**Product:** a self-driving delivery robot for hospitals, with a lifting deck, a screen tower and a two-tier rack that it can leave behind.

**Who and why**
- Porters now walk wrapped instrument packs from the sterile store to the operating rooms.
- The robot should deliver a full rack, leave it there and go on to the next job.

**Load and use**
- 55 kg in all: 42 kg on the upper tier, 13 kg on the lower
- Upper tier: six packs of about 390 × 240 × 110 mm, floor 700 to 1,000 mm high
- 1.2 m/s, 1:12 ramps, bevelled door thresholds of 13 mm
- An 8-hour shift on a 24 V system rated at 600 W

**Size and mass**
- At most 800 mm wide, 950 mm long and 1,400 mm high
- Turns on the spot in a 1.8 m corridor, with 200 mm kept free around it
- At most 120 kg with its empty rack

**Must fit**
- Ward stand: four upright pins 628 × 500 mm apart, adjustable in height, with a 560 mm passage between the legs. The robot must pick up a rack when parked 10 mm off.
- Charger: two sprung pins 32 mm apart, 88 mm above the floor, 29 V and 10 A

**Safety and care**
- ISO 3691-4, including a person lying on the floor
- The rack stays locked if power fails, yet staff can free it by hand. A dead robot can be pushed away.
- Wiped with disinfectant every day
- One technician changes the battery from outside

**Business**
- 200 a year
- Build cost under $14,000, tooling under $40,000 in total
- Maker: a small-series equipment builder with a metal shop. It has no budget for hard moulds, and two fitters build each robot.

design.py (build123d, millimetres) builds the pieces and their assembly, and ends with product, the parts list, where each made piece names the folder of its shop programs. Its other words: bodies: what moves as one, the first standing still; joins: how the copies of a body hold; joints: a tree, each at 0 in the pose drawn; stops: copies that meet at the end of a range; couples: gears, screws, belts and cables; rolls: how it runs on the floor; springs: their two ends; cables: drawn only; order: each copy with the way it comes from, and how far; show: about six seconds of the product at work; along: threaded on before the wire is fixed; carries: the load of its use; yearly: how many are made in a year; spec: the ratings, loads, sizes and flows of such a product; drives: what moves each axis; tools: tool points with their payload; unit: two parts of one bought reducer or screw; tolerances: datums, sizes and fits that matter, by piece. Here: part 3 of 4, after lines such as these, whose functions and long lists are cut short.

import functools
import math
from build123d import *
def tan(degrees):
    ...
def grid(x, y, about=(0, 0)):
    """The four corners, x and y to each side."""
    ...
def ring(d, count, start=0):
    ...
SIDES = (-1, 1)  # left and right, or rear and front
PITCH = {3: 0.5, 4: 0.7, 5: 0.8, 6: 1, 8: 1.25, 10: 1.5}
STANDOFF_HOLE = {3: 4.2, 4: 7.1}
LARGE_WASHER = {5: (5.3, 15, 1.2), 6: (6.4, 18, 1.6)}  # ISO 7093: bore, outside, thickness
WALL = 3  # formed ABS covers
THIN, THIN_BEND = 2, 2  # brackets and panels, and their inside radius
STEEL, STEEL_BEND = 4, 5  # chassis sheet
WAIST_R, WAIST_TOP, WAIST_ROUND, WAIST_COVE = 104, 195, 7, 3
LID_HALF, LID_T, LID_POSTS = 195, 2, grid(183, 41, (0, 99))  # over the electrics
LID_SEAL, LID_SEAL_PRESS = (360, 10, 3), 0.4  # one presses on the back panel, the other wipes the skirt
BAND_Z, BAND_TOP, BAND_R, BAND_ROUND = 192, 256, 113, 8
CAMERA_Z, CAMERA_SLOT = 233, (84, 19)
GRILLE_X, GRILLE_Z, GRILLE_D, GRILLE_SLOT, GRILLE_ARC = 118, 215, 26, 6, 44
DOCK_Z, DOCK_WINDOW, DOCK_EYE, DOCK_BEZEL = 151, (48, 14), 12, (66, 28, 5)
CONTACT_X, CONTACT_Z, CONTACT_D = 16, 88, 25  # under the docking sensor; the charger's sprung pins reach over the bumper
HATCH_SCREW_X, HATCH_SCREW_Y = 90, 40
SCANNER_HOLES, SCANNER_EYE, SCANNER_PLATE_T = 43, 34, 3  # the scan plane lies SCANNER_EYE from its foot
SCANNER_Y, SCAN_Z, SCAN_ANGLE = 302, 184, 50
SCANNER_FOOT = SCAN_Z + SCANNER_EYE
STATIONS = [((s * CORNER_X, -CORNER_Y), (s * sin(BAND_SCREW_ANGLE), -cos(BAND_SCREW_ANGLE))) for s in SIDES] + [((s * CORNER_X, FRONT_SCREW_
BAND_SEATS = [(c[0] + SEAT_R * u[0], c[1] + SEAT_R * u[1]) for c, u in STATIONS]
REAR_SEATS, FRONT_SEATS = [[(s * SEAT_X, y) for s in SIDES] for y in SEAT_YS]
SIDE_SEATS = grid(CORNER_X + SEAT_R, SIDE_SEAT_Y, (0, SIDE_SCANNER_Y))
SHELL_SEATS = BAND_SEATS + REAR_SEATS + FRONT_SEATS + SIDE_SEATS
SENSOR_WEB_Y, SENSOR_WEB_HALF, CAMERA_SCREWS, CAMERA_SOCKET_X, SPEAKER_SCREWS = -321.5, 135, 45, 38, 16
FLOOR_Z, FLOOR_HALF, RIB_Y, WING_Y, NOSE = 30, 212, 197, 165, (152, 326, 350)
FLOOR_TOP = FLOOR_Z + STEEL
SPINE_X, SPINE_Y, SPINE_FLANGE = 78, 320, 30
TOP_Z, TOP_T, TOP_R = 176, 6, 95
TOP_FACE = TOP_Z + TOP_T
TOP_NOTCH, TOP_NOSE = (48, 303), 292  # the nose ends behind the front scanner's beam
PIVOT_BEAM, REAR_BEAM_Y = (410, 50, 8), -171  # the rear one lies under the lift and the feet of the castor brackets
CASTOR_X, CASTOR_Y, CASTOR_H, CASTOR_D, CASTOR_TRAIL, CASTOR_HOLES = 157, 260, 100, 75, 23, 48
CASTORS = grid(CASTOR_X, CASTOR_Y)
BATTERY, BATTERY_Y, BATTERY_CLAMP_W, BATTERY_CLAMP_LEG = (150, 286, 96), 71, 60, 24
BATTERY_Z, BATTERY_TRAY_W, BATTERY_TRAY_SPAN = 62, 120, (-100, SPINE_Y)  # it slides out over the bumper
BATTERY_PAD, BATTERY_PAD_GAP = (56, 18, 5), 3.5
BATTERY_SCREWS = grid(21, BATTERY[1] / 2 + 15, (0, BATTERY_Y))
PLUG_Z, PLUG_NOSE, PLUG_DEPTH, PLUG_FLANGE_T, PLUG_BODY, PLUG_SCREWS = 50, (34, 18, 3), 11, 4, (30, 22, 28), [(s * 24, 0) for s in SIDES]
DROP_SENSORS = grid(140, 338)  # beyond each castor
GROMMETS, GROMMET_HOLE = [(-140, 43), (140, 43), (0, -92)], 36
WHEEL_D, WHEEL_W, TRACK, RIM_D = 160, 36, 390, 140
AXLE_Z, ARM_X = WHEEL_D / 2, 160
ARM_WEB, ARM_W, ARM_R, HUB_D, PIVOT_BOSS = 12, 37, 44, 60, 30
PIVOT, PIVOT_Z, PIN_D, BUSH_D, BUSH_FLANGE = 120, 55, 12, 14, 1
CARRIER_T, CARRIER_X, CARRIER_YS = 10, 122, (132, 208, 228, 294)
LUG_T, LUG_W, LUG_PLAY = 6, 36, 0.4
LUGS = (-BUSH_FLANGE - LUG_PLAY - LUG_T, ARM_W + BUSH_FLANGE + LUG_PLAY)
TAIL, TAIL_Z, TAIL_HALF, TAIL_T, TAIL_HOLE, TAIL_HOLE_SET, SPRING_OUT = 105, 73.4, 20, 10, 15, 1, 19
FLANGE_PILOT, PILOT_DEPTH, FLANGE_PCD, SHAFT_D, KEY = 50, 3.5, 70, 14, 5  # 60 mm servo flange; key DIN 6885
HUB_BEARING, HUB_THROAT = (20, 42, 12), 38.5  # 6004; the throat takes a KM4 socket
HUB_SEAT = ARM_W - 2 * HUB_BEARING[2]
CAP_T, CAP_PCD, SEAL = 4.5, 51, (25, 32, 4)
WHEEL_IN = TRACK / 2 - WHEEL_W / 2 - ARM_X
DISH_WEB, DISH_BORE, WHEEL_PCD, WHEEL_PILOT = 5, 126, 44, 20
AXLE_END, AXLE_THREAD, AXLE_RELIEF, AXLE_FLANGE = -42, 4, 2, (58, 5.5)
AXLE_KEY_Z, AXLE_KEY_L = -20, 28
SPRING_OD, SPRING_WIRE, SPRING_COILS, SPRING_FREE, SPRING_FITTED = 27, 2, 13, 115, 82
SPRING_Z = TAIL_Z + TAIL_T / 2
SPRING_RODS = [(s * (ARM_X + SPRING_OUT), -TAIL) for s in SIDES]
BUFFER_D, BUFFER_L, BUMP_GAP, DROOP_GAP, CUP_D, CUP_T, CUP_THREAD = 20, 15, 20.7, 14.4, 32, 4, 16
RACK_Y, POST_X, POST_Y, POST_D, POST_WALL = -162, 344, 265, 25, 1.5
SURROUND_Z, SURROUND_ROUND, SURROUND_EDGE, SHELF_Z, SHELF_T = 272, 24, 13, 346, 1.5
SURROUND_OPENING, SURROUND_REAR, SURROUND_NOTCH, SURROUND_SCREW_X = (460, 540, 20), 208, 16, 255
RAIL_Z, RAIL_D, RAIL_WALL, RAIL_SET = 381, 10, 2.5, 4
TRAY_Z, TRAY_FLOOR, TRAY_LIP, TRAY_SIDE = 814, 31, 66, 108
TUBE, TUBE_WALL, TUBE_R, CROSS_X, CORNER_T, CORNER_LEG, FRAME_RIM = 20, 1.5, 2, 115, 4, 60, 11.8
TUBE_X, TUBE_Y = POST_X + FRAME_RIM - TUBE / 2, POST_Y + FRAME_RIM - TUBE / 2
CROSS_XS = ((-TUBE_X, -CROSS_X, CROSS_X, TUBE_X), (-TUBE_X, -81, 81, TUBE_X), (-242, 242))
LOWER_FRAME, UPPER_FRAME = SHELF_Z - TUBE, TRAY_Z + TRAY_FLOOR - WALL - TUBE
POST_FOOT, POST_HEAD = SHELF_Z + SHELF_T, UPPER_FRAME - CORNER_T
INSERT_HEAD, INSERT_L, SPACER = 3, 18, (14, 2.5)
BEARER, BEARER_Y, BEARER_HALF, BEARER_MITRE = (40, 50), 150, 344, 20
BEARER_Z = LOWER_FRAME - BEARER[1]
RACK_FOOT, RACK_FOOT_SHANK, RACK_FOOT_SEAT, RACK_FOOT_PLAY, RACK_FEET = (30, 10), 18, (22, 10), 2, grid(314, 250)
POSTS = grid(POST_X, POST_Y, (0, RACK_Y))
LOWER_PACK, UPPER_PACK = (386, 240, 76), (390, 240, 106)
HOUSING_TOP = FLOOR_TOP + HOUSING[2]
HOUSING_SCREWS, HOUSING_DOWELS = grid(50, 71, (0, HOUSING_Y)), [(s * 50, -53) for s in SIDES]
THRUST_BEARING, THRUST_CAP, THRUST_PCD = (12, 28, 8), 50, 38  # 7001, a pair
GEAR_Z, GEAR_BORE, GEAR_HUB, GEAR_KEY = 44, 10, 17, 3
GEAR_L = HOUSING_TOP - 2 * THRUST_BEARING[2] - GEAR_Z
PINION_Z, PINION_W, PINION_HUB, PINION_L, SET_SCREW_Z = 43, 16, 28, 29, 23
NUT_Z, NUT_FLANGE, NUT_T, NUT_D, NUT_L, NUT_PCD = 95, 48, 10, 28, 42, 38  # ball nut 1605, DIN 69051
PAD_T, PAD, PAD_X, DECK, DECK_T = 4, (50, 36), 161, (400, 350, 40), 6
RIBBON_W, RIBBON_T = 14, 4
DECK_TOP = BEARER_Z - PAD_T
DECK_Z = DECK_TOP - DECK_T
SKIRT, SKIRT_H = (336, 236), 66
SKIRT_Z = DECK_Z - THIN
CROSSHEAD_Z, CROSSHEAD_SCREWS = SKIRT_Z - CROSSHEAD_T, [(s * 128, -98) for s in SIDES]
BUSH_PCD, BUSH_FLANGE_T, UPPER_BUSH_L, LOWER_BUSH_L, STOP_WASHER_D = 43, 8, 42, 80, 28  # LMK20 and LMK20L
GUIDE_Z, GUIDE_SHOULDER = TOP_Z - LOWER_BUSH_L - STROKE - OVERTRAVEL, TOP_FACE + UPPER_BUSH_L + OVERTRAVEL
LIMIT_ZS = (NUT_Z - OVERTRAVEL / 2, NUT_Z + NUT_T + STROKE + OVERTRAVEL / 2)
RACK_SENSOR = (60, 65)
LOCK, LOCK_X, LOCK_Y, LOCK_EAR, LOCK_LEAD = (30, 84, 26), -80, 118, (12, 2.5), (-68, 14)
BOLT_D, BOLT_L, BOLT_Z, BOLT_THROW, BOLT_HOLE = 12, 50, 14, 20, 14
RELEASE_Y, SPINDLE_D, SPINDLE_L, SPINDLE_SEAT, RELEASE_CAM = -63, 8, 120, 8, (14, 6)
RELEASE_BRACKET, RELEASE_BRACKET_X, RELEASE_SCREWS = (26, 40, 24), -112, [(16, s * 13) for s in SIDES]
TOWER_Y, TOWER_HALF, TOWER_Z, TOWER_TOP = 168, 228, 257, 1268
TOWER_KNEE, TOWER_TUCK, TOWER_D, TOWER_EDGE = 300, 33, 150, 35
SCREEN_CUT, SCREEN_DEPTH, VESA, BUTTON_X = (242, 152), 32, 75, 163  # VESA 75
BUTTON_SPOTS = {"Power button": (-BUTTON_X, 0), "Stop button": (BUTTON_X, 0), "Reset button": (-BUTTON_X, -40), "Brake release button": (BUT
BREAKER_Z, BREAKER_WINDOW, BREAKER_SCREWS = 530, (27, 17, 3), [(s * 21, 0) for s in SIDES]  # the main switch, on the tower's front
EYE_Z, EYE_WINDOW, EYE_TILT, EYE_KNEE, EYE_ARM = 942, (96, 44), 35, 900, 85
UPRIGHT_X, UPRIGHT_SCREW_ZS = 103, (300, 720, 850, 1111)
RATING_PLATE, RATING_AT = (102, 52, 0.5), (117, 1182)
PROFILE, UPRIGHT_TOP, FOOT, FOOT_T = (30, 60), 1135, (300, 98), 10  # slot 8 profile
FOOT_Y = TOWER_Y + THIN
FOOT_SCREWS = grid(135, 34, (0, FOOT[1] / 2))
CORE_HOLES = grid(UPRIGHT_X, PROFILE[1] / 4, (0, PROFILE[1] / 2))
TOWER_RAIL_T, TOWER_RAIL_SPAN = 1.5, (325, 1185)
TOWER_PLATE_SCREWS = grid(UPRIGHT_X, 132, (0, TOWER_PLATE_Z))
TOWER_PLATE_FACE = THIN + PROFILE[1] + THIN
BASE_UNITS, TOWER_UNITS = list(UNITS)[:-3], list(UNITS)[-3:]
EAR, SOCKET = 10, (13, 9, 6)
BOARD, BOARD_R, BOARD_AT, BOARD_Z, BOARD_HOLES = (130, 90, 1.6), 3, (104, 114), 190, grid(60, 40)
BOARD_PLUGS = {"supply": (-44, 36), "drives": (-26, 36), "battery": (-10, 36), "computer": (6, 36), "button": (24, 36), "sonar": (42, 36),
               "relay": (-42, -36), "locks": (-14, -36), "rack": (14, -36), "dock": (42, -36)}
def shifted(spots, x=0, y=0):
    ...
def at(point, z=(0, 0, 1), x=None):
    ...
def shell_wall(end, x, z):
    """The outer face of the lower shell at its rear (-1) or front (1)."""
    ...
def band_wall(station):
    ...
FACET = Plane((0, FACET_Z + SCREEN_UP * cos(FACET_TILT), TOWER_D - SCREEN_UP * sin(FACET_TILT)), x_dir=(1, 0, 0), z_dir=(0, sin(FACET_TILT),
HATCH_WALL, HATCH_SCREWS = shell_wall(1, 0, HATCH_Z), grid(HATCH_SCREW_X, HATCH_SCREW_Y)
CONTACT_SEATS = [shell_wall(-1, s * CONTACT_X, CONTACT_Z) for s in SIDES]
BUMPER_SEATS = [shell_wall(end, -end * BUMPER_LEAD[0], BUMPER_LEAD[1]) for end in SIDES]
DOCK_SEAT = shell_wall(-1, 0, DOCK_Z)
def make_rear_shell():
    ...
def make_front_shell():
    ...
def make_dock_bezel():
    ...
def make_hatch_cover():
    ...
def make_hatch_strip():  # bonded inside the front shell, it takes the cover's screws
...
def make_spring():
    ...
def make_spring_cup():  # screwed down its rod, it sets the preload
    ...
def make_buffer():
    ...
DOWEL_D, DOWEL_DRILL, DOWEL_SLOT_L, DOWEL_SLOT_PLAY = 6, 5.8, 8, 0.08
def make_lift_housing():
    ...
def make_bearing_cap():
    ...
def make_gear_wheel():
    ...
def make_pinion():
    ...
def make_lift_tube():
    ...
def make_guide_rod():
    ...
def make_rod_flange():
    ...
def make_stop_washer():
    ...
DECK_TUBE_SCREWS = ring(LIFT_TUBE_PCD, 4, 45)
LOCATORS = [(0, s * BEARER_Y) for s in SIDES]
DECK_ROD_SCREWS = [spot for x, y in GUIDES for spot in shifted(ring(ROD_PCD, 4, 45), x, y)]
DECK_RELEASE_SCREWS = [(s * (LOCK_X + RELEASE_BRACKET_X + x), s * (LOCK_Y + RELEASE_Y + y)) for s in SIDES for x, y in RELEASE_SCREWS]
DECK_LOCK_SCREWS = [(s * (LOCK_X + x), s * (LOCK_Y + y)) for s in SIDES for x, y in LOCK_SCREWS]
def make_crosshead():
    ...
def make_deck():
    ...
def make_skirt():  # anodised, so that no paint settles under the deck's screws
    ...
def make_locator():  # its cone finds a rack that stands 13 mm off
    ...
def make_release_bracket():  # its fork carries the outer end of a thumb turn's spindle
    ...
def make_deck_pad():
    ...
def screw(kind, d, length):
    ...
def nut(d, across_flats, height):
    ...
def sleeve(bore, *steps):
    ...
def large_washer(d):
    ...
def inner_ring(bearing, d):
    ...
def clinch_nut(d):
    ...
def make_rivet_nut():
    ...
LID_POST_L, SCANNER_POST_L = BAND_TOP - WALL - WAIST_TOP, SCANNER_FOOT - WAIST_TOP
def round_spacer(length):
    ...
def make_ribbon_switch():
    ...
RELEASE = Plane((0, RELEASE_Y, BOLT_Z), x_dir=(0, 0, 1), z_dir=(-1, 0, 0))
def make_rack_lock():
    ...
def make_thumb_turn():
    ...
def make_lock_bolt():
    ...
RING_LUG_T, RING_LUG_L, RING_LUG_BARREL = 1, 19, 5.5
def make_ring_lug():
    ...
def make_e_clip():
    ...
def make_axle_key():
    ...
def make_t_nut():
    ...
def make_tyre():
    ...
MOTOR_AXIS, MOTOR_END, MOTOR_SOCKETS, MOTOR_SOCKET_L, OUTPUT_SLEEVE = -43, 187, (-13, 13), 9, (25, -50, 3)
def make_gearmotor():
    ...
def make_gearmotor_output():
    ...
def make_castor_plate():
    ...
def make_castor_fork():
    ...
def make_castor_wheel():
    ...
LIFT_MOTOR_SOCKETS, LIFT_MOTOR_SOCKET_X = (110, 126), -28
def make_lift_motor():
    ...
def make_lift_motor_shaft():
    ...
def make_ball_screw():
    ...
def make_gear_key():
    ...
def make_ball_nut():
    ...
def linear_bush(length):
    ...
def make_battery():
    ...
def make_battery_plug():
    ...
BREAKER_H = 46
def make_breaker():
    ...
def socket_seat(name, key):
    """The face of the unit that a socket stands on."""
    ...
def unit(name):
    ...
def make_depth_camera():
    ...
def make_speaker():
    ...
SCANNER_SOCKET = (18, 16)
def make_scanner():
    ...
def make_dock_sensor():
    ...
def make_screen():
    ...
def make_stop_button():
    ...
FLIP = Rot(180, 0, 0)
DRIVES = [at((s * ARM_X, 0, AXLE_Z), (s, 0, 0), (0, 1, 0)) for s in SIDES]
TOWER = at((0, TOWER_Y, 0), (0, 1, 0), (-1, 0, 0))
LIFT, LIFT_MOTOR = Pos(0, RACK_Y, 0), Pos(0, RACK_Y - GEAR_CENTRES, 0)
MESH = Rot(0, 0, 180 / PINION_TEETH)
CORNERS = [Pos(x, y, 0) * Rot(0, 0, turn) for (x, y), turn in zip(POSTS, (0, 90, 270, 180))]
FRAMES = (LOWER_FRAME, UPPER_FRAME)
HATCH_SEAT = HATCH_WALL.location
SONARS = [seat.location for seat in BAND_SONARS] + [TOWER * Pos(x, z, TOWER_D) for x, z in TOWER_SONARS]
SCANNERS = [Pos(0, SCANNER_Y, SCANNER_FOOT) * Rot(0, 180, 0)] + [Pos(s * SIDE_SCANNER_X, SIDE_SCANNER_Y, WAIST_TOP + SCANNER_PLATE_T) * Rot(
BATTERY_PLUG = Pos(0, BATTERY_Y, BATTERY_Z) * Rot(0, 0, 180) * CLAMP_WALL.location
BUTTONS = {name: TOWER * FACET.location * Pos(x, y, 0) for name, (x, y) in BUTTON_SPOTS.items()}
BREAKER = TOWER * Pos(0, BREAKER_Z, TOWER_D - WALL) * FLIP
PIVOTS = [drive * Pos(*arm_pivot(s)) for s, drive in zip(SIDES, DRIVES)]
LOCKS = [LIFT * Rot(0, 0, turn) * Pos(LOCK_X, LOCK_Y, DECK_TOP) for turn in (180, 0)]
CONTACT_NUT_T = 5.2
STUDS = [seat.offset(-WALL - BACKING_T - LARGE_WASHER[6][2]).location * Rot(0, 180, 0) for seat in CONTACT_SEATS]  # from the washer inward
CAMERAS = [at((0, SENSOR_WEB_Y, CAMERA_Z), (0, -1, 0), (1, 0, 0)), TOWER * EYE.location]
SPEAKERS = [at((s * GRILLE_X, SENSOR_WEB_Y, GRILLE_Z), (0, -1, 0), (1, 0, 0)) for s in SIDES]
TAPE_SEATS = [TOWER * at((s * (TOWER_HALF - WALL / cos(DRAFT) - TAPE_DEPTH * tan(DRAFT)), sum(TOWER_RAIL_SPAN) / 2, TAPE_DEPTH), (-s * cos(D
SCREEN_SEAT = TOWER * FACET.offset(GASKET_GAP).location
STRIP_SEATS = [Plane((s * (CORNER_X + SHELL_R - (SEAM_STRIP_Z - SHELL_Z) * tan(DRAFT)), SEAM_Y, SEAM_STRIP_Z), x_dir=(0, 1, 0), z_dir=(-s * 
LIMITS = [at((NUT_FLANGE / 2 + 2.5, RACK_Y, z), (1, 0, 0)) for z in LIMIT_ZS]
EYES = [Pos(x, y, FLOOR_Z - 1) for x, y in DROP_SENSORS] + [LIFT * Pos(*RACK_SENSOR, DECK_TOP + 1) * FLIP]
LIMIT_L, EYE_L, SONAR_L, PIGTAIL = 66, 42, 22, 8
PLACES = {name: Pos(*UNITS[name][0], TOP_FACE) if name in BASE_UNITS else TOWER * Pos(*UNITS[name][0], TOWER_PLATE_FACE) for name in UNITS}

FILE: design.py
def over(spots, z, frame=Pos(), turn=Pos()):
    return [frame * Pos(x, y, z) * turn for x, y in spots]


def each(places, piece):
    return [place * piece for place in places]


def both(*places, on=DRIVES):
    """On the left side, then on the right."""
    return [frame * place for frame in on for place in places]


if __name__ == "__main__":
    web, lug, long_tube, cross_tube, corner, fork = make_spine_web(), make_pivot_lug(), make_long_tube(), make_cross_tube(), make_corner_plate(), make_castor_fork()
    half_turns, push_button = [Rot(0, 0, 180), Pos()], sleeve(0, (20, -40, -16), (22, -16, 0), (25, 0, 2), (17, 2, 3))
    hub_seats = both(Pos(0, 0, HUB_SEAT), Pos(0, 0, HUB_SEAT + HUB_BEARING[2]))
    thrust_seats = [LIFT * Pos(0, 0, HOUSING_TOP - k * THRUST_BEARING[2]) for k in (2, 1)]
    assembly = Compound(children=[
        Pos(0, 0, FLOOR_Z) * make_floor_plate(),  # Floor plate-1
        *each([Pos(0, y, FLOOR_Z - PIVOT_BEAM[2] / 2) for y in (PIVOT, REAR_BEAM_Y)], make_pivot_beam()),  # Pivot beam
        *[Pos(0, 0, FLOOR_TOP) * turn * web for turn in half_turns],  # Spine web
        *each(over(TOP_SCREWS, TOP_Z - STEEL, turn=FLIP), clinch_nut(6)),  # Flange nut
        Pos(0, 0, FLOOR_TOP) * half_turns[0] * make_castor_bracket(),  # Castor bracket-1
        Pos(0, 0, FLOOR_TOP) * half_turns[0] * make_mirrored_castor_bracket(),  # Mirrored castor bracket-1
        *[at((s * (ARM_X + z + LUG_T / 2) - LUG_T / 2, PIVOT, PIVOT_Z), (1, 0, 0), (0, 1, 0)) * lug for s in SIDES for z in LUGS],  # Pivot lug
        *each(over(CASTORS, 0), make_castor_plate()),  # Castor plate
        *each(over(CASTORS, 0), fork),  # Castor fork
        *each([at((x, y - CASTOR_TRAIL, CASTOR_D / 2), (1, 0, 0)) for x, y in CASTORS], make_castor_wheel()),  # Castor wheel
        *each(over([spot for c in CASTORS for spot in grid(CASTOR_HOLES / 2, CASTOR_HOLES / 2, c)], CASTOR_H - 3, turn=FLIP), screw("ISO4762", 6, 12)),  # Castor screw
        *each(EYES, sleeve(0, (12, 0, EYE_L), (7, EYE_L, EYE_L + PIGTAIL))),  # Photoelectric sensor
        *each(LIMITS, sleeve(0, (12, 0, LIMIT_L), (7, LIMIT_L, LIMIT_L + PIGTAIL))),  # Limit switch
        *each(over(DROP_SENSORS, FLOOR_TOP) + over([RACK_SENSOR], DECK_Z, LIFT, FLIP) + [at((SPINE_X + STEEL, RACK_Y, z), (1, 0, 0)) for z in LIMIT_ZS], nut(12, 18, 6)),  # Sensor nut
        Pos(0, 0, FLOOR_TOP) * make_battery_tray(),  # Battery tray-1
        *each(over(BATTERY_SCREWS, BATTERY_Z - THIN, turn=FLIP), clinch_nut(4)),  # Battery nut
        Pos(0, BATTERY_Y, BATTERY_Z) * make_battery(),  # Battery-1
        *each([Pos(0, BATTERY_Y, BATTERY_Z) * turn for turn in half_turns], make_battery_clamp()),  # Battery clamp
        BATTERY_PLUG * make_battery_plug(),  # Battery plug-1
        *each(over(PLUG_SCREWS, PLUG_FLANGE_T, BATTERY_PLUG), screw("ISO7380", 3, 6)),  # Plug screw
        *each(over([(0, BATTERY_Y + s * (BATTERY[1] / 2 - 12)) for s in SIDES], BATTERY_Z + BATTERY[2] + BATTERY_PAD_GAP - BATTERY_PAD[2]), make_battery_pad()),  # Battery pad
        *each(over(BATTERY_SCREWS[:2], BATTERY_Z + THIN), screw("ISO7380", 4, 8)),  # Battery screw
        *each(over(BATTERY_SCREWS[2:], BATTERY_Z + THIN), sleeve(0, (4, -8, 0), (8, 0, 6), (16, 6, 9.5))),  # Thumb screw

        DRIVES[0] * make_mirrored_swing_arm(),  # Mirrored swing arm-1
        DRIVES[1] * make_swing_arm(),  # Swing arm-1
        *each([Pos(0, 0, CASTOR_H + CARRIER_T) * Rot(0, 180, 0), Pos(0, 0, CASTOR_H)], make_castor_carrier()),  # Castor carrier
        *each(over([(s * x, y) for s in SIDES for x, y in CARRIER_HOLES], CASTOR_H + CARRIER_T), screw("ISO4762", 8, 25)),  # Carrier screw
        *each(hub_seats, sleeve(27, (HUB_BEARING[1], 0, HUB_BEARING[2]))),  # Hub bearing outer
        *each(hub_seats, inner_ring(HUB_BEARING, 27)),  # Hub bearing inner
        *each(both(Pos(0, 0, ARM_W)), make_hub_cap()),  # Hub cap
        *each(both(Pos(0, 0, ARM_W + CAP_T - SEAL[2])), sleeve(SEAL[0], (SEAL[1] + 0.08, 0, SEAL[2]))),  # Lip seal
        *each(both(*over(ring(CAP_PCD, 4), ARM_W + CAP_T)), screw("ISO10642", 3, 10)),  # Hub cap screw
        *each(DRIVES, make_axle()),  # Axle
        *each(both(Pos(0, 0, HUB_SEAT - 6)), sleeve(HUB_BEARING[0], (32, 0, 5), (26, 5, 6))),  # Axle nut
        *each(both(at((SHAFT_D / 2 - KEYSEAT, 0, AXLE_KEY_Z), (1, 0, 0), (0, 0, 1))), make_axle_key()),  # Axle key
        *each(DRIVES, make_gearmotor()),  # Gearmotor
        *each(DRIVES, make_gearmotor_output()),  # Gearmotor output
        *each(both(*over(ring(FLANGE_PCD, 4, 45), ARM_WEB)), screw("ISO4762", 5, 20)),  # Gearmotor screw
        *each(both(Pos(0, 0, WHEEL_IN)), make_wheel_dish()),  # Wheel dish
        *each(both(Pos(0, 0, WHEEL_IN)), make_tyre()),  # Tyre
        *each(both(*over(ring(WHEEL_PCD, 6, 30), WHEEL_IN + WHEEL_W)), screw("ISO7380", 5, 10)),  # Wheel screw
        *each(both(Pos(), Pos(0, 0, ARM_W) * FLIP, on=PIVOTS), sleeve(PIN_D + 0.04, (20, -BUSH_FLANGE, 0), (BUSH_D + 0.06, 0, 14))),  # Pivot bush
        *each(both(Pos(0, 0, LUGS[1] + LUG_T), on=PIVOTS), make_pivot_pin()),  # Pivot pin
        *each([at((s * (ARM_X + LUGS[1] + LUG_T - PIN_L), PIVOT, PIVOT_Z), (-s, 0, 0), (0, 0, -1)) for s in SIDES], make_e_clip()),  # Pivot clip
        *each(over(SPRING_RODS, FLOOR_Z + 150), sleeve(0, (10, -155, 0))),  # Spring rod
        *each(over(SPRING_RODS, FLOOR_TOP) + over(SPRING_RODS, SPRING_Z + SPRING_FITTED + CUP_T) + over(SPRING_RODS, FLOOR_Z - 5), nut(10, 16, 5)),  # Spring rod nut
        *each(over(SPRING_RODS, SPRING_Z - TAIL_T - DROOP_GAP - BUFFER_L) + over(SPRING_RODS, SPRING_Z + BUMP_GAP), make_buffer()),  # Buffer
        *each(over(SPRING_RODS, SPRING_Z), make_spring()),  # Spring
        *each(over(SPRING_RODS, SPRING_Z + SPRING_FITTED), make_spring_cup()),  # Spring cup

        LIFT * Pos(0, 0, FLOOR_TOP) * make_lift_housing(),  # Lift housing-1
        *each(over(HOUSING_DOWELS, FLOOR_Z, LIFT), sleeve(0, (DOWEL_D, 0, 12))),  # Housing dowel
        *each(over(HOUSING_SCREWS, FLOOR_Z, LIFT, FLIP), screw("ISO7380", 6, 16)),  # Housing screw
        *each(thrust_seats, sleeve(17.1, (THRUST_BEARING[1], 0, THRUST_BEARING[2]))),  # Thrust bearing outer
        *each(thrust_seats, inner_ring(THRUST_BEARING, 17.1)),  # Thrust bearing inner
        LIFT * Pos(0, 0, HOUSING_TOP) * make_bearing_cap(),  # Bearing cap-1
        *each(over(ring(THRUST_PCD, 4), HOUSING_TOP + STEEL, LIFT), screw("ISO7380", 4, 12)),  # Bearing cap screw
        LIFT * Pos(0, 0, HOUSING_TOP) * make_ball_screw(),  # Ball screw-1
        LIFT * Pos(0, 0, NUT_Z) * make_ball_nut(),  # Ball nut-1
        LIFT * Pos(0, 0, GEAR_Z) * make_gear_wheel(),  # Gear wheel-1
        LIFT * at((GEAR_BORE / 2 - 1.8, 0, GEAR_Z + GEAR_L / 2), (1, 0, 0), (0, 0, 1)) * make_gear_key(),  # Gear key-1
        LIFT * Pos(0, 0, GEAR_Z - 7) * sleeve(GEAR_BORE, (18, 0, 6), (14, 6, 7)),  # Gear nut-1
        LIFT_MOTOR * Pos(0, 0, HOUSING_TOP) * make_lift_motor(),  # Lift motor-1
        LIFT_MOTOR * Pos(0, 0, HOUSING_TOP) * MESH * make_lift_motor_shaft(),  # Lift motor shaft-1
        LIFT_MOTOR * Pos(0, 0, PINION_Z) * MESH * make_pinion(),  # Pinion-1
        LIFT_MOTOR * MESH * at((-SHAFT_D / 2 - 5.99, 0, PINION_Z + SET_SCREW_Z), (-1, 0, 0)) * screw("ISO4026", 5, 6),  # Pinion set screw-1
        *each(over(ring(FLANGE_PCD, 4, 45), HOUSING_TOP + 10, LIFT_MOTOR), screw("ISO4762", 5, 20)),  # Lift motor screw
        LIFT * Pos(0, 0, NUT_Z + NUT_T) * make_lift_tube(),  # Lift tube-1
        *each(over(ring(NUT_PCD, 4, 45), NUT_Z, LIFT, FLIP), screw("ISO4762", 5, 20)),  # Ball nut screw
        *each(over(GUIDE_SPOTS, TOP_Z, turn=FLIP), linear_bush(LOWER_BUSH_L)),  # Linear bush
        *each(over(GUIDE_SPOTS, TOP_FACE), linear_bush(UPPER_BUSH_L)),  # Upper bush
        *each(over(BUSH_SCREWS, TOP_FACE + BUSH_FLANGE_T), screw("ISO4762", 5, 30)),  # Bush screw
        *each(over(BUSH_SCREWS, TOP_Z - BUSH_FLANGE_T, turn=FLIP), nut(5, 8, 4.7)),  # Bush nut
        *each(over(GUIDE_SPOTS, GUIDE_Z), make_guide_rod()),  # Guide rod
        *each(over(GUIDE_SPOTS, GUIDE_SHOULDER), make_rod_flange()),  # Rod flange
        *each(over(GUIDE_SPOTS, GUIDE_Z - STEEL), make_stop_washer()),  # Stop washer
        *each(over(GUIDE_SPOTS, GUIDE_Z - STEEL, turn=FLIP), screw("ISO7380", 6, 16)),  # Stop screw
        LIFT * Pos(0, 0, CROSSHEAD_Z) * make_crosshead(),  # Crosshead-1
        LIFT * Pos(0, 0, SKIRT_Z) * make_skirt(),  # Skirt-1
        LIFT * Pos(0, 0, DECK_Z) * make_deck(),  # Deck-1
        *each(over(CROSSHEAD_SCREWS, DECK_TOP, LIFT), screw("ISO4762", 6, 20)),  # Crosshead screw
        *each(over(DECK_ROD_SCREWS, DECK_TOP, LIFT), large_washer(6)),  # Deck washer
        *each(over(DECK_ROD_SCREWS, DECK_TOP + LARGE_WASHER[6][2], LIFT), screw("ISO4762", 6, 40)),  # Deck screw
        *each(over(DECK_TUBE_SCREWS, DECK_TOP, LIFT), large_washer(5)),  # Lift tube washer
        *each(over(DECK_TUBE_SCREWS, DECK_TOP + LARGE_WASHER[5][2], LIFT), screw("ISO4762", 5, 40)),  # Lift tube screw
        *each(over(LOCATORS, DECK_TOP, LIFT), make_locator()),  # Locator
        *each(over(LOCATORS, DECK_Z, LIFT, FLIP), screw("ISO10642", 6, 16)),  # Locator screw
        LIFT * Pos(0, 0, DECK_Z - RIBBON_T) * make_ribbon_switch(),  # Deck safety edge-1
        *each(over(grid(PAD_X, BEARER_Y), DECK_TOP, LIFT), make_deck_pad()),  # Deck pad
        *each(LOCKS, make_rack_lock()),  # Rack lock
        *each(both(at((0, 0, BOLT_Z), (0, 1, 0)), on=LOCKS), make_lock_bolt()),  # Lock bolt
        *each(over(DECK_LOCK_SCREWS, DECK_TOP + LOCK_EAR[1], LIFT), screw("ISO7380", 5, 8)),  # Lock screw
        *each(both(RELEASE.location, on=LOCKS), make_thumb_turn()),  # Thumb turn
        *each(both(Pos(RELEASE_BRACKET_X, RELEASE_Y, 0), on=LOCKS), make_release_bracket()),  # Release bracket
        *each(over(DECK_RELEASE_SCREWS, DECK_TOP + THIN, LIFT), screw("ISO7380", 4, 8)),  # Release screw

        Pos(0, 0, TOP_Z) * make_top_plate(),  # Top plate-1
        *each(over(TOP_SCREWS, TOP_FACE), screw("ISO10642", 6, 16)),  # Top plate screw
        *each(over(SHELL_SEATS + LID_POSTS, TOP_Z), sleeve(4, (STANDOFF_HOLE[4], 0, WAIST_TOP - WALL - TOP_Z))),  # Shell standoff
        *each(over(SHELL_SEATS + LID_POSTS, TOP_FACE), make_shell_collar()),  # Shell collar
        *each(over(shifted(BOARD_HOLES, *BOARD_AT), TOP_Z), sleeve(3, (STANDOFF_HOLE[3], 0, BOARD_Z - TOP_Z))),  # Board standoff
        *each(over(GROMMETS, TOP_Z), sleeve(GROMMET_HOLE - 6, (GROMMET_HOLE + 3, -2, 0), (GROMMET_HOLE, 0, TOP_T), (GROMMET_HOLE + 6, TOP_T, TOP_T + 2))),  # Grommet
        Pos(*BOARD_AT, BOARD_Z) * make_controller_board(),  # Controller board-1
        *each(over(shifted(BOARD_HOLES, *BOARD_AT), BOARD_Z + BOARD[2]), screw("ISO7380", 3, 8)),  # Board screw
        PLACES["Drive controller"] * unit("Drive controller"),  # Drive controller-1
        PLACES["Lift driver"] * unit("Lift driver"),  # Lift driver-1
        PLACES["Lift fuse"] * unit("Lift fuse"),  # Lift fuse-1
        PLACES["Contactor"] * unit("Contactor"),  # Contactor-1
        PLACES["Distribution block"] * unit("Distribution block"),  # Distribution block-1
        PLACES["Safety relay"] * unit("Safety relay"),  # Safety relay-1
        *each(over(UNIT_SCREWS, TOP_FACE + THIN), screw("ISO7380", 4, 8)),  # Unit screw

        Pos() * make_rear_shell(),  # Rear shell-1
        Pos() * make_front_shell(),  # Front shell-1
        *each([seat.location for seat in STRIP_SEATS], make_seam_strip()),  # Seam strip
        *each(half_turns[::-1], make_bumper()),  # Bumper
        DOCK_SEAT.location * make_dock_sensor(),  # Docking sensor-1
        DOCK_SEAT.location * make_dock_bezel(),  # Dock bezel-1
        *each(SONARS, sleeve(0, (22, -SONAR_L, 0), (25, 0, 2))),  # Ultrasonic sensor
        *each([place * Pos(0, 0, -WALL) * FLIP for place in (*SONARS, *BUTTONS.values())], sleeve(22, (28, 0, 5))),  # Ring nut
        *each([seat.location for seat in CONTACT_SEATS], make_charging_contact()),  # Charging contact
        shell_wall(-1, 0, CONTACT_Z).offset(-WALL - BACKING_T).location * make_contact_backing(),  # Contact backing-1
        *each(both(Pos(0, 0, -LARGE_WASHER[6][2]), on=STUDS), large_washer(6)),  # Contact washer
        *each(STUDS + both(Pos(0, 0, CONTACT_NUT_T + RING_LUG_T), on=STUDS), nut(6, 10, CONTACT_NUT_T)),  # Contact nut
        *each(both(Pos(0, 0, CONTACT_NUT_T), on=STUDS), make_ring_lug()),  # Ring lug
        HATCH_SEAT * make_hatch_cover(),  # Hatch cover-1
        *each(over([(s * HATCH_SCREW_X, 0) for s in SIDES], -WALL - THIN, HATCH_SEAT), make_hatch_strip()),  # Hatch strip
        *each(over(HATCH_SCREWS, -WALL - THIN, HATCH_SEAT, FLIP), clinch_nut(4)),  # Hatch nut
        *each(over(HATCH_SCREWS, THIN, HATCH_SEAT), screw("ISO7380", 4, 10)),  # Hatch screw
        *each([at((*seat, WAIST_TOP), (0, 0, 1), (v, -u, 0)) for seat, (_, (u, v)) in zip(BAND_SEATS, STATIONS)], make_band_bracket()),  # Band bracket
        *each([band_wall(station).offset(-WALL - BRACKET_SAG - THIN).location * FLIP for station in STATIONS], clinch_nut(4)),  # Band nut
        *each(over(BAND_SEATS + REAR_SEATS, WAIST_TOP + THIN) + over(SIDE_SEATS, WAIST_TOP + SCANNER_PLATE_T) + over(FRONT_SEATS, SCANNER_FOOT + SCANNER_PLATE_T), screw("ISO7380", 4, 12)),  # Shell screw
        Pos(0, 0, WAIST_TOP) * make_sensor_bracket(),  # Sensor bracket-1
        *each(CAMERAS, make_depth_camera()),  # Depth camera
        *each([place * Pos(s * CAMERA_SCREWS / 2, 0, -THIN) * FLIP for place in CAMERAS for s in SIDES], screw("ISO7380", 3, 6)),  # Camera screw
        *each(SPEAKERS, make_speaker()),  # Speaker
        *each([place * Pos(s * SPEAKER_SCREWS / 2, 0, -THIN) * FLIP for place in SPEAKERS for s in SIDES], screw("ISO7380", 3, 6)),  # Speaker screw
        *each(over(FRONT_SEATS, WAIST_TOP), round_spacer(SCANNER_POST_L)),  # Scanner post
        Pos(0, SCANNER_Y, SCANNER_FOOT) * make_scanner_plate(),  # Scanner plate-1
        *each(both(Pos(0, 0, -SCANNER_PLATE_T), on=SCANNERS[1:]), make_side_scanner_plate()),  # Side scanner plate

        *each(SCANNERS, make_scanner()),  # Laser scanner
        *each(both(*over(SCANNER_SCREWS, -SCANNER_PLATE_T, turn=FLIP), on=SCANNERS), screw("ISO10642", 3, 8)),  # Scanner screw
        *each(over(LID_POSTS, WAIST_TOP), round_spacer(LID_POST_L)),  # Lid post
        Pos() * make_rear_band(),  # Rear band-1
        Pos() * make_front_band(),  # Front band-1
        Pos(0, 0, BAND_TOP) * make_lid(),  # Lid-1
        *each(over([(0, y - s * (LID_SEAL[1] / 2 - LID_SEAL_PRESS)) for s, y in zip(SIDES, (RACK_Y + SKIRT[1] / 2, TOWER_Y))], BAND_TOP + LID_T), make_lid_seal()),  # Lid seal
        *each(over(LID_POSTS, BAND_TOP + LID_T), screw("ISO7380", 4, 12)),  # Lid screw
        *each([band_wall(station).location for station in STATIONS], screw("ISO10642", 4, 8)),  # Band screw

        Pos(0, FOOT_Y, TOP_FACE) * make_tower_foot(),  # Tower foot-1
        *each(over([(s * UPRIGHT_X, FOOT_Y + PROFILE[1] / 2) for s in SIDES], TOP_FACE + FOOT_T), make_upright()),  # Upright
        *each(over(shifted(CORE_HOLES, y=FOOT_Y), TOP_FACE, turn=FLIP), screw("ISO10642", 8, 30)),  # Upright screw
        *each(over(shifted(FOOT_SCREWS, y=FOOT_Y), TOP_FACE + FOOT_T), screw("ISO4762", 6, 16)),  # Foot screw
        *each(over(PANEL_FRAME_SCREWS, THIN, TOWER) + over(TOWER_PLATE_SCREWS, TOWER_PLATE_FACE - THIN, TOWER, FLIP), make_t_nut()),  # T-nut
        TOWER * Pos(0, 0, TOWER_PLATE_FACE - THIN) * make_electronics_plate(),  # Electronics plate-1
        *each(over(TOWER_PLATE_SCREWS, TOWER_PLATE_FACE, TOWER), screw("ISO7380", 5, 10)),  # Plate screw
        *each(over(PLATE_NUTS, TOWER_PLATE_FACE - THIN, TOWER, FLIP), clinch_nut(4)),  # Plate nut
        PLACES["Computer"] * unit("Computer"),  # Computer-1
        PLACES["Converter"] * unit("Converter"),  # Converter-1
        PLACES["Backup module"] * unit("Backup module"),  # Backup module-1
        TOWER * make_camera_bracket(),  # Camera bracket-1
        *each(over(PLATE_NUTS, TOWER_PLATE_FACE + THIN, TOWER), screw("ISO7380", 4, 6)),  # Tower unit screw
        TOWER * make_back_panel(),  # Back panel-1
        TOWER * Pos(*RATING_AT, -RATING_PLATE[2]) * make_rating_plate(),  # Rating plate-1
        *each(over(PANEL_FRAME_SCREWS + PANEL_EDGE_SCREWS, 0, TOWER, FLIP), large_washer(5)),  # Panel washer
        *each(over(PANEL_FRAME_SCREWS, -LARGE_WASHER[5][2], TOWER, FLIP), screw("ISO7380", 5, 10)),  # Panel screw
        TOWER * make_tower_shell(),  # Tower shell-1
        TOWER * make_left_tower_rail(),  # Left tower rail-1
        TOWER * make_right_tower_rail(),  # Right tower rail-1
        *each(TAPE_SEATS, make_rail_tape()),  # Rail tape
        *each(over(PANEL_EDGE_SCREWS, THIN + TOWER_RAIL_T, TOWER), clinch_nut(5)),  # Rail nut
        *each(over(PANEL_EDGE_SCREWS, -LARGE_WASHER[5][2], TOWER, FLIP), screw("ISO7380", 5, 8)),  # Edge screw
        TOWER * Pos(0, EYE_Z, TOWER_D - WALL - THIN) * make_camera_window(),  # Camera window-1
        TOWER * FACET.location * make_screen_gasket(),  # Screen gasket-1
        SCREEN_SEAT * make_screen(),  # Screen-1
        SCREEN_SEAT * make_screen_clamp(),  # Screen clamp-1
        *each(over(grid(VESA / 2, VESA / 2), -SCREEN_DEPTH - THIN, SCREEN_SEAT, FLIP), screw("ISO7380", 4, 8)),  # Screen screw
        BUTTONS["Power button"] * push_button,  # Power button-1
        BUTTONS["Stop button"] * make_stop_button(),  # Stop button-1
        BUTTONS["Reset button"] * push_button,  # Reset button-1
        BUTTONS["Brake release button"] * push_button,  # Brake release button-1
        BREAKER * make_breaker(),  # Main switch-1
        *each(over(BREAKER_SCREWS, -WALL, BREAKER, FLIP), screw("ISO7380", 4, 10)),  # Main switch screw

        *[place * Pos(0, 0, z - CORNER_T) * corner for z in FRAMES for place in CORNERS],  # Corner plate
        *[LIFT * turn * Pos(0, TUBE_Y, z + TUBE / 2) * long_tube for z in FRAMES for turn in half_turns],  # Long tube
        *[LIFT * Pos(x, 0, z + TUBE / 2) * Rot(0, 0, 90) * cross_tube for z, xs in zip((*FRAMES, UPPER_FRAME), CROSS_XS) for x in xs],  # Cross tube
        *each(over(POSTS, LOWER_FRAME), make_post_spacer()),  # Post spacer
        LIFT * Pos(0, BEARER_Y, BEARER_Z + BEARER[1] / 2) * make_front_bearer(),  # Front bearer-1
        LIFT * Pos(0, -BEARER_Y, BEARER_Z + BEARER[1] / 2) * make_rear_bearer(),  # Rear bearer-1
        *each(over(RACK_FEET, SURROUND_Z, LIFT), make_rack_foot()),  # Rack foot
        LIFT * Pos(0, 0, SURROUND_Z + SURROUND_H) * FLIP * make_surround(),  # Surround-1
        *each(over(grid(SURROUND_SCREW_X, BEARER_Y), SURROUND_Z, LIFT, FLIP), screw("ISO7380", 4, 12)),  # Surround screw
        *each([LIFT * Pos(0, 0, TRAY_Z) * seat.offset(-WALL).location for seat in TRAY_SEATS] + over(grid(SURROUND_SCREW_X, BEARER_Y), SURROUND_Z + WALL, LIFT, FLIP), make_rivet_nut()),  # Rivet nut
        LIFT * Pos(0, 0, SHELF_Z) * make_shelf(),  # Shelf-1
        *each([place * Pos(0, 0, POST_FOOT + INSERT_HEAD) for place in CORNERS], make_post()),  # Post
        *each(over(POSTS, POST_FOOT) + over(POSTS, POST_HEAD, turn=FLIP), make_post_insert()),  # Post insert
        *each([LIFT * at((0, s * POST_Y, RAIL_Z), (1, 0, 0)) for s in SIDES], make_long_rail()),  # Long rail
        *each([LIFT * at((s * POST_X, 0, RAIL_Z), (0, 1, 0)) for s in SIDES], make_side_rail()),  # Side rail
        *each(over(POSTS, LOWER_FRAME - CORNER_T, turn=FLIP), screw("ISO4762", 8, 40)),  # Lower post screw
        *each(over(POSTS, UPPER_FRAME), screw("ISO4762", 8, 20)),  # Upper post screw
        LIFT * Pos(0, 0, TRAY_Z) * make_tray(),  # Tray-1
        *each([LIFT * Pos(0, 0, TRAY_Z) * seat.location for seat in TRAY_SEATS], screw("ISO7380", 4, 12)),  # Tray screw
        Pos(52, -130, TRAY_Z + TRAY_FLOOR) * make_lower_pack(),  # Lower pack-1
        Pos(28, -120, TRAY_Z + TRAY_FLOOR + LOWER_PACK[2]) * make_upper_pack(),  # Upper pack-1
    ])


# Harness. Light cables cross the base just under the band's top, and rise in front of the uprights; heavy ones leave their studs and angled plugs level, below them.
# Cables that end at one socket are spliced into one plug; plugs, clips and ties are left out

CROSSING, RISER_Y, UNDER_SKIRT, UNDER_FLANGE, BAY_Z = 245, 253, 191, 187, 140
STUD_Z = TOP_FACE + 30 + SOCKET[2] + 3
PLUG_ROOM = 60  # for the computer's straight USB, Ethernet and video plugs


def point(place, x=0, y=0, z=0):
    return tuple((place * Pos(x, y, z)).position)


def cable(d, *stops, finish="black rubber"):
    """A run from stop to stop, bent round each at three and a half diameters. A stop is a point on the chassis, or (body, point)."""
    bodies = [stop[0] if isinstance(stop[0], str) else "chassis" for stop in stops]
    points = [Vector(stop[1] if isinstance(stop[0], str) else stop) for stop in stops]
    ways = [(b - a).normalized() for a, b in zip(points, points[1:])]
    through = [(bodies[0], points[0], ways[0])]
    for body, p, a, b in zip(bodies[1:], points[1:], ways, ways[1:]):
        reach = 3.5 * d * tan(a.get_angle(b) / 2)
        through += [(body, p - a * reach, a), (body, p + b * reach, b)]
    through.append((bodies[-1], points[-1], ways[-1]))
    return {"d": d, "finish": finish, "through": [[body, [round(v, 2) for v in p], [round(v, 3) for v in way]] for body, p, way in through]}


def socket(name, key):
    """The last two stops of a cable that ends on that unit."""
    seat = PLACES[name] * socket_seat(name, key).location
    end = point(seat, z=SOCKET[2])
    return [(*end[:2], CROSSING) if name in BASE_UNITS else point(seat, z=SOCKET[2] + (PLUG_ROOM if name == "Computer" else 32)), end]


def stud(name, key):
    return (*socket(name, key)[1][:2], STUD_Z)


def plug(key):
    x, y = shifted([BOARD_PLUGS[key]], *BOARD_AT)[0]
    return [(x, y, CROSSING), (x, y, BOARD_Z + BOARD[2] + 7)]


def up_through(grommet, turn, low=BAY_Z, high=CROSSING):
    x, y = shifted(ring(18, 1, turn), *GROMMETS[grommet])[0]
    return [(x, y, low), (x, y, high)]


def down_tower(x):
    return [(x, RISER_Y, 420), (x, RISER_Y, CROSSING), (x, FOOT_Y - 4, CROSSING)]


def to_computer(key):
    turn, end = socket("Computer", key)
    return [(end[0], FOOT_Y - 4, CROSSING), (*end[:2], CROSSING), end]


def under_skirt(x, lane):
    return [(x, RACK_Y + 45, UNDER_SKIRT), (lane, RACK_Y + 95, UNDER_SKIRT), (lane, -10, UNDER_SKIRT), (lane, -10, CROSSING)]


def deck_loop(start, back, x, lane):
    low = (*start[:2], UNDER_SKIRT + 6)
    return [("deck", start), ("deck", low), (low[0], low[1] - back, low[2]), (x, low[1] - back, UNDER_SKIRT), *under_skirt(x, lane)]


def lead(place, z, out=18):
    """From the back of a sensor or button, straight out."""
    return [point(place, z=z), point(place, z=z + math.copysign(out, z))]


def up_notch(x, z):
    """The rear shell's leads are clipped inside it and slide on with it; they come up through the top plate's notch, and are plugged in before the band goes on."""
    return [(x, -TOP_NOTCH[1] - 22, z), (x, -TOP_NOTCH[1] - 22, UNDER_FLANGE)]


def bumper_lead(end, z):
    """It rises beside the battery's way out."""
    start, inside = lead(BUMPER_SEATS[end > 0].location, -7)
    return [start, inside, (end * 112, inside[1] - end * 6, inside[2]), (end * 112, inside[1] - end * 6, z)]


def motor_cable(side, k, d, key):
    arm, x, y = f"{('left', 'right')[side]} arm", SIDES[side] * (ARM_X + MOTOR_AXIS + MOTOR_SOCKETS[k]), MOTOR_END + MOTOR_SOCKET_L
    bend, high = y + 3.5 * d + 1, STUD_Z + 12 * side
    return cable(d, (arm, (x, y, AXLE_Z)), (arm, (x, bend, AXLE_Z)), (x, bend, BAY_Z + 10), *up_through(side, 135 - 90 * k, BAY_Z + 10, high), stud("Drive controller", key), finish=("orange rubber", "green rubber")[k])


def drop_cable(k):
    (x, y), side, z = DROP_SENSORS[k], k % 2, BAY_Z - 8
    way = [(SIDES[side] * 100, -285, z), (SIDES[side] * 100, -30, z)] if y < 0 else []
    return cable(3, point(EYES[k], z=EYE_L + PIGTAIL), (x, y, z), *way, *up_through(side, 270 if y < 0 else 180 - 180 * side, z), *socket("Safety relay", "rear drop" if y < 0 else "front drop"))


def battery_lead(x, *onward):
    """From the top of the battery's plug, up through the grommet behind the battery, and forward under the skirt."""
    start = point(BATTERY_PLUG, x, PLUG_BODY[1] / 2, PLUG_BODY[2] - 7)
    return [start, (*start[:2], UNDER_SKIRT), (start[0], -30, UNDER_SKIRT), *onward]


def breaker_lead(s):
    terminal = point(BREAKER, -s * 12, 0, BREAKER_H)
    return [terminal, (s * 12, RISER_Y - 20, BREAKER_Z), (s * 12, RISER_Y - 20, BREAKER_Z - 50), (s * 90, RISER_Y + 20, BREAKER_Z - 140)]


def button_lead(name, bow):
    x = -math.copysign(bow, BUTTON_SPOTS[name][0])
    return [*lead(BUTTONS[name], -40), (x, RISER_Y, 1000), (x, RISER_Y, 600)]


def scanner_lead(k, s, z):
    start, bend = [point(SCANNERS[k], s * SCANNER_SOCKET[0], -31 - out, SCANNER_SOCKET[1]) for out in (0, 15)]
    return [start, bend, (*bend[:2], z)]


def rear_camera_lead(s, lane):
    x = s * CAMERA_SOCKET_X
    return [point(CAMERAS[0], x, 0, -4), (x, -288, CAMERA_Z), (x, -288, UNDER_SKIRT), *under_skirt(x, lane)]


RED, BLUE, BLOCK = "red rubber", "blue rubber", "Distribution block"
# The deck's safety edge is led in through the skirt's open corner. The deck's cables hang free for 200 mm, which takes the stroke; drawn as they lie lowered
RIBBON_LEAD = [(SKIRT[0] / 2 + a, -SKIRT[1] / 2 - a, DECK_Z - 3.8) for a in (27, -10)] + [(SKIRT[0] / 2 - 10, 10 - SKIRT[1] / 2, 205)]
# The leads of the tower's shell and of the front band hang in bows, so that either can be held 150 mm off while they are plugged in.
# The 40 A, lift and charging leads are single cores, red out and black back; every other cable carries its own return.
# Rails: 25.6 V from the 30 Ah battery, whose BMS precharges and switches its output: the power button's first contact wakes it, and its second
#   asks the board to shut the computer down and then the BMS, over CAN. 40 A through the main switch to the fused distribution block; from there
#   24 V 40 A switched by the contactor, with its precharge resistor: drive controller (2 x 10 A, 25 A peak) and, behind a 5 A fuse of its own, lift driver (1.2 A, 2.4 A peak), each with its brake outputs;
#   24 V 1 A, fused at 3 A: controller board, which gives 5 V 1 A to its logic and the ultrasonic and docking sensors, and 24 V to the rack sensor and the two rack locks (0.3 A each);
#   24 V 1 A, fused at 3 A: safety relay, which feeds the three scanners, the drop sensors and the contactor's coil;
#   24 V 4 A, fused at 5 A: backup module, and converter, which gives 12 V 6 A to the computer; screen, cameras and speakers draw from the computer;
#   29 V 10 A in from the charging contacts, through a 15 A fuse and a blocking diode, so that they are dead off the charger.
# Wheel motors: power and brake (orange) and encoder (green) to the drive controller; lift motor likewise to the lift driver, whose limit inputs take the two limit switches.
# One CAN bus links battery, board, both drivers and the safety relay; the last three speak CANopen Safety on it.
# Safety relay, 27 of 32 inputs: stop button 2, reset 1, contactor's mirror contact 1, bumpers 4, deck's edge 2, front scanner 6, side scanners 4, rear camera's fields 2, drop sensors 4, board's 24 V enable 1.
#   Its 4 two-channel outputs: contactor, wheels' safe torque off, lift's safe torque off, and the switching of the fields. A status contact goes to the board.
#   Over the bus it reads each axis's safe speed and direction, which the drivers take from their encoders, and sets ramp-down, speed limit and the barred directions; the board reads there which input tripped.
#   It has the drivers ramp down, then cuts both by their safe torque off inputs and, for the stop button, by the contactor too; only the reset button lifts a stop by button, edge or drop sensor.
#   An edge or drop sensor bars only the way toward it: after a reset the robot may back off at a crawl, and the lift may rise.
#   1.2 m/s needs the front scanner's 1.2 m field clear. Reversing and turning, at 0.3 m/s, need the side scanners' and the rear camera's fields clear, to 200 mm beyond what the rack sweeps;
#   at the charger and the stand these fields shrink, and the limit is 0.1 m/s. In the zones mapped round stairs it is 0.3 m/s, and down mapped ramps 0.2 m/s with the front scanner's 1.2 m field clear.
# Brake release: while its button is held, the backup module lifts both wheel brakes through the drive controller's release input, even with the battery flat or the main switch off.
cables = [
    cable(7, *battery_lead(-4, (0, 3, STUD_Z + 3), (0, RISER_Y - 8, STUD_Z + 3), (0, RISER_Y - 8, 290)), *breaker_lead(-1)[::-1], finish=RED),
    cable(7, *breaker_lead(1), (9, FOOT_Y + 40, 290), (9, FOOT_Y + 40, STUD_Z), stud(BLOCK, "in"), finish=RED),
    cable(7, *battery_lead(4, (9, 0, STUD_Z)), stud(BLOCK, "return")),
    cable(7, stud(BLOCK, "drive return"), stud("Drive controller", "return")),
    cable(7, stud(BLOCK, "contactor"), stud("Contactor", "in"), finish=RED),
    cable(7, stud("Contactor", "drives"), stud("Drive controller", "power"), finish=RED),
    cable(7, stud("Contactor", "lift"), stud("Lift fuse", "in"), finish=RED),
    cable(4, *socket("Lift fuse", "out")[::-1], *socket("Lift driver", "power"), finish=RED),
    cable(4, *socket(BLOCK, "lift return")[::-1], *socket("Lift driver", "return")),
    *[cable(4, *[point(place, 0, RING_LUG_L + out, CONTACT_NUT_T + RING_LUG_BARREL / 2) for out in (0, 12)], *up_notch(x, BAY_Z), *under_skirt(x, lane), *socket(BLOCK, key), finish=colour)
      for place, x, lane, key, colour in zip(STUDS, (-42, -33), (-27, -17), ("charge return", "charge"), ("black rubber", RED))],
    cable(4, *socket(BLOCK, "board")[::-1], *plug("supply"), finish=RED),
    cable(4, *socket(BLOCK, "safety")[::-1], *socket("Safety relay", "supply"), finish=RED),
    cable(4, *socket(BLOCK, "converter")[::-1], *down_tower(47)[::-1], (47, RISER_Y + 45, 580), *socket("Converter", "in"), finish=RED),
    cable(4, *socket("Converter", "in")[::-1], *socket("Backup module", "in"), finish=RED),
    cable(4, *socket("Converter", "out")[::-1], *socket("Computer", "power"), finish=RED),
    cable(4, *socket("Backup module", "out")[::-1], (-185, RISER_Y + 20, 860), *lead(BUTTONS["Brake release button"], -40)[::-1], finish=RED),
    cable(4, *button_lead("Brake release button", 176), *down_tower(-77), *socket("Drive controller", "release"), finish=RED),
    *[motor_cable(side, k, d, name + key) for side, name in enumerate(("left", "right")) for k, (d, key) in enumerate(((6, ""), (5, " encoder")))],
    *[cable(4, point(LIFT_MOTOR, LIFT_MOTOR_SOCKET_X, 0, HOUSING_TOP + z), point(LIFT_MOTOR, x, 0, HOUSING_TOP + z), *under_skirt(x, x + 12), *socket("Lift driver", key), finish=colour)
      for z, x, key, colour in zip(LIFT_MOTOR_SOCKETS, (-59, -65), ("motor", "encoder"), ("orange rubber", "green rubber"))],
    *[cable(4, *lead(place, LIMIT_L + PIGTAIL, 15), (112, -100, z), (112, -30, z), *up_through(1, turn, z), *socket("Lift driver", "limits")) for place, z, turn in zip(LIMITS, (BAY_Z - 3, BAY_Z + 10), (225, 315))],
    cable(4, *plug("drives")[::-1], *socket("Drive controller", "bus"), finish=BLUE),
    cable(4, *socket("Drive controller", "link")[::-1], *socket("Lift driver", "link"), finish=BLUE),
    cable(4, *socket("Lift driver", "link")[::-1], *socket("Safety relay", "bus"), finish=BLUE),
    cable(4, *battery_lead(10.5, (15, 24, CROSSING)), *plug("battery"), finish=BLUE),
    cable(4, *battery_lead(-10.5, (-10.5, 10, CROSSING)), *down_tower(-10.5)[::-1], *button_lead("Power button", 170)[::-1]),
    cable(4, *button_lead("Power button", 176), *down_tower(72), *plug("button")),
    cable(4, *plug("computer")[::-1], *to_computer("board"), finish=BLUE),
    cable(4, *socket("Safety relay", "board")[::-1], *plug("relay")),
    cable(4, *socket("Safety relay", "coil")[::-1], *socket("Contactor", "coil")),
    cable(4, *socket("Safety relay", "drives")[::-1], *socket("Drive controller", "stop")),
    cable(4, *socket("Safety relay", "lift")[::-1], *socket("Lift driver", "stop")),
    cable(4, *button_lead("Stop button", 182), *down_tower(-82), (-60, FOOT_Y - 30, CROSSING), *socket("Safety relay", "stop")),
    cable(4, *button_lead("Reset button", 182), *down_tower(77), *socket("Safety relay", "reset")),
    cable(4, *scanner_lead(0, 1, CROSSING), (-SCANNER_SOCKET[0], FOOT_Y - 4, CROSSING), *socket("Safety relay", "scanner")),
    *[cable(4, *scanner_lead(k, -1, CROSSING), *socket("Safety relay", f"{hand} scanner")) for k, hand in enumerate(("left", "right"), 1)],
    cable(3, *rear_camera_lead(-1, -22), *socket("Safety relay", "camera")),
    *[drop_cable(k) for k in range(4)],
    cable(3, *bumper_lead(1, BAY_Z - 8), (112, 100, BAY_Z - 8), *up_through(1, 90, BAY_Z - 8), *socket("Safety relay", "front")),
    cable(3, *bumper_lead(-1, BAY_Z + 25), *up_notch(-38, BAY_Z + 25), *under_skirt(-38, -32), *socket("Safety relay", "rear")),
    cable(3, *[("deck", point(LIFT, *spot)) for spot in RIBBON_LEAD], (150, RACK_Y - 15, UNDER_SKIRT + 6), (97, RACK_Y - 15, UNDER_SKIRT), *under_skirt(97, 39), *socket("Safety relay", "deck")),
    cable(3, *deck_loop(point(EYES[4], z=EYE_L + PIGTAIL), 70, 92, 35), *plug("rack")),
    *[cable(3, *deck_loop(point(place, 0, LOCK_LEAD[0], -LOCK_LEAD[1]), back, x, lane), *plug("locks")) for place, back, x, lane in zip(LOCKS, (50, 80), (102, -102), (43, -59))],
    cable(3, *lead(DOCK_SEAT.location, -WALL - 16, 15), *up_notch(30, DOCK_Z), *under_skirt(30, 20), *plug("dock")),
    *[cable(3, *lead(place, -SONAR_L), (s * 57, TOP_NOSE, CROSSING), (s * 57, FOOT_Y - 4, CROSSING), *plug("sonar")) for s, place in zip(SIDES, SONARS)],
    *[cable(4, *lead(place, -SONAR_L, 43), *down_tower(-s * 66), *plug("sonar")) for s, place in zip(SIDES, SONARS[2:])],
    cable(4, *scanner_lead(0, -1, 400), *socket("Computer", "scanner"), finish=BLUE),
    cable(4, *rear_camera_lead(1, 25), *to_computer("rear camera"), finish=BLUE),
    *[cable(3, point(place, 0, 8, -4), point(place, 0, 8, -21), (s * 55, -288, GRILLE_Z + 8), (s * 55, -288, UNDER_SKIRT - 2), *under_skirt(s * 52, lane), *to_computer("audio"))
      for s, place, lane in zip(SIDES, SPEAKERS, (-38, 30))],
    cable(4, *[point(CAMERAS[1], CAMERA_SOCKET_X, 0, z) for z in (-4, -24)], point(TOWER, 66, 960, 80), *socket("Computer", "camera"), finish=BLUE),
    cable(5, *[point(SCREEN_SEAT, -60, -62, z) for z in (-SCREEN_DEPTH - 5, -SCREEN_DEPTH - 30)], (150, RISER_Y + 20, 900), *socket("Computer", "screen"), finish=BLUE),
]


def copies(name, *numbers):
    """copies("Pin", 2) is Pin-2; copies("Pin", 1, 4) is Pin-1 to Pin-4."""
    return [f"{name}-{k}" for k in range(numbers[0], numbers[-1] + 1)]


def share(name, each, k):
    return copies(name, k * each + 1, (k + 1) * each)


def made(material, finish, **more):
    return {"material": material, "finish": finish, **more}


def bought(name, finish, grams, *threads, **more):
    return {"bought": name, "finish": finish, "grams": grams, **({"threads": list(threads)} if threads else {}), **more}


def thread(d, z0, z1, spot=(0, 0), male=False, pitch=None):
    return {"male": male, "d": d, "pitch": pitch or PITCH[d], "from": [*spot, z0], "to": [*spot, z1]}


def put(names, way=None, travel=60, **more):
    return {"put": [names] if isinstance(names, str) else names, **({"from": list(way), "travel": travel} if way else {}), **more}


def group(name, *steps):
    return {"group": name, "steps": list(steps)}


UP, DOWN, AHEAD, BEHIND = (0, 0, 1), (0, 0, -1), (0, 1, 0), (0, -1, 0)
WHITE, PAINTED, FRAME, STAINLESS, ANODISED = "#e9eaee plastic", "#e9eaee paint", "dark grey paint", "stainless steel", "aluminium"
S235, SHEET, BAR, V2A = "mild steel S235", "aluminium 5052-H32", "aluminium 6061-T6", "stainless steel 304"
GEARMOTOR = "servo gearmotor 24 V 200 W 3000 rpm with encoder and 1 Nm brake, right-angle planetary gearbox 20:1, hollow shaft 14"
LIFT_GEARMOTOR = "brushless servo motor 24 V 20 W 3000 rpm with encoder and brake, planetary gearbox 10:1"
RACK_LOCK = "solenoid bolt lock 24 V 0.3 A, bolt 12 x 20, sprung shut, with position switch and thumb-turn release on an 8 x 120 spindle"
CASTOR, BALL_SCREW, THRUST = "swivel plate castor 75 mm, 80 kg, double ball race", "ball screw 1605 with flanged nut and machined end", "angular contact ball bearing 7001 2RS, 12 x 28 x 8"

made_pieces = {
    **{name: made(S235, FRAME) for name in ("Floor plate", "Pivot beam", "Spine web", "Castor bracket", "Mirrored castor bracket", "Pivot lug", "Top plate", "Battery tray", "Battery clamp")},
    **{name: made(S235, "zinc steel") for name in ("Bearing cap", "Stop washer")},
    **{name: made(BAR, ANODISED) for name in ("Swing arm", "Mirrored swing arm", "Castor carrier", "Hub cap", "Wheel dish", "Lift housing", "Lift tube", "Deck", "Tower foot", "Shell collar")},
    **{name: made(SHEET, ANODISED) for name in ("Seam strip", "Hatch strip", "Band bracket", "Sensor bracket", "Scanner plate", "Electronics plate", "Camera bracket", "Screen clamp", "Left tower rail", "Right tower rail")},
    **{name: made("steel C45", "blackened steel") for name in ("Pivot pin", "Gear wheel", "Pinion")},
    **{name: made("ABS", WHITE) for name in ("Rear shell", "Front shell", "Rear band", "Front band", "Tower shell", "Tray", "Surround")},
    **{name: made(V2A, STAINLESS) for name in ("Corner plate", "Long tube", "Cross tube", "Post spacer", "Front bearer", "Rear bearer", "Rack foot", "Shelf", "Post", "Post insert", "Long rail", "Side rail")},
    "Axle": made("steel C45", "blackened steel", threads=[thread(20, AXLE_THREAD, HUB_SEAT - AXLE_RELIEF, male=True, pitch=1)]),
    "Spring": made("spring steel", "blackened steel"),
    "Spring cup": made(BAR, ANODISED),
    "Buffer": made("rubber EPDM", "black rubber"),
    "Guide rod": made("hardened shaft steel", "steel"),
    "Skirt": made(SHEET, "#3c3e42 aluminium"),
    "Locator": made("stainless steel 303", STAINLESS),
    "Lid": made(SHEET, PAINTED),
    "Lid seal": made("rubber EPDM", "black rubber"),
    "Hatch cover": made(SHEET, PAINTED),
    "Battery pad": made("foam", "black rubber"),
    "Screen gasket": made("foam", "black rubber"),
    "Deck pad": made("rubber EPDM", "black rubber"),
    "Controller board": made("FR4", "green plastic"),
    "Charging contact": made("brass C360", "#303033 nickel"),  # black nickel
    "Contact backing": made("acetal (POM)", "black plastic"),
    "Upright": made("aluminium 6063-T6", ANODISED),
    "Back panel": made(SHEET, PAINTED),
    "Rating plate": made(V2A, "#77787a steel"),
    "Camera window": made("acrylic", "clear"),
    "Crosshead": made(BAR, ANODISED),
    "Rod flange": made("steel C45", "blackened steel"),
    **{name: made(SHEET, ANODISED) for name in ("Side scanner plate", "Release bracket")},
    "Dock bezel": made("ABS", WHITE),
}
made_pieces["Floor plate"]["threads"] = [thread(10, 0, STEEL, spot) for spot in SPRING_RODS] + [thread(12, 0, STEEL, spot, pitch=1) for spot in DROP_SENSORS]
made_pieces["Deck"]["threads"] = [thread(12, 0, DECK_T, RACK_SENSOR, pitch=1)]

made_pieces["Spring cup"]["threads"] = [thread(10, CUP_T - CUP_THREAD, CUP_T)]
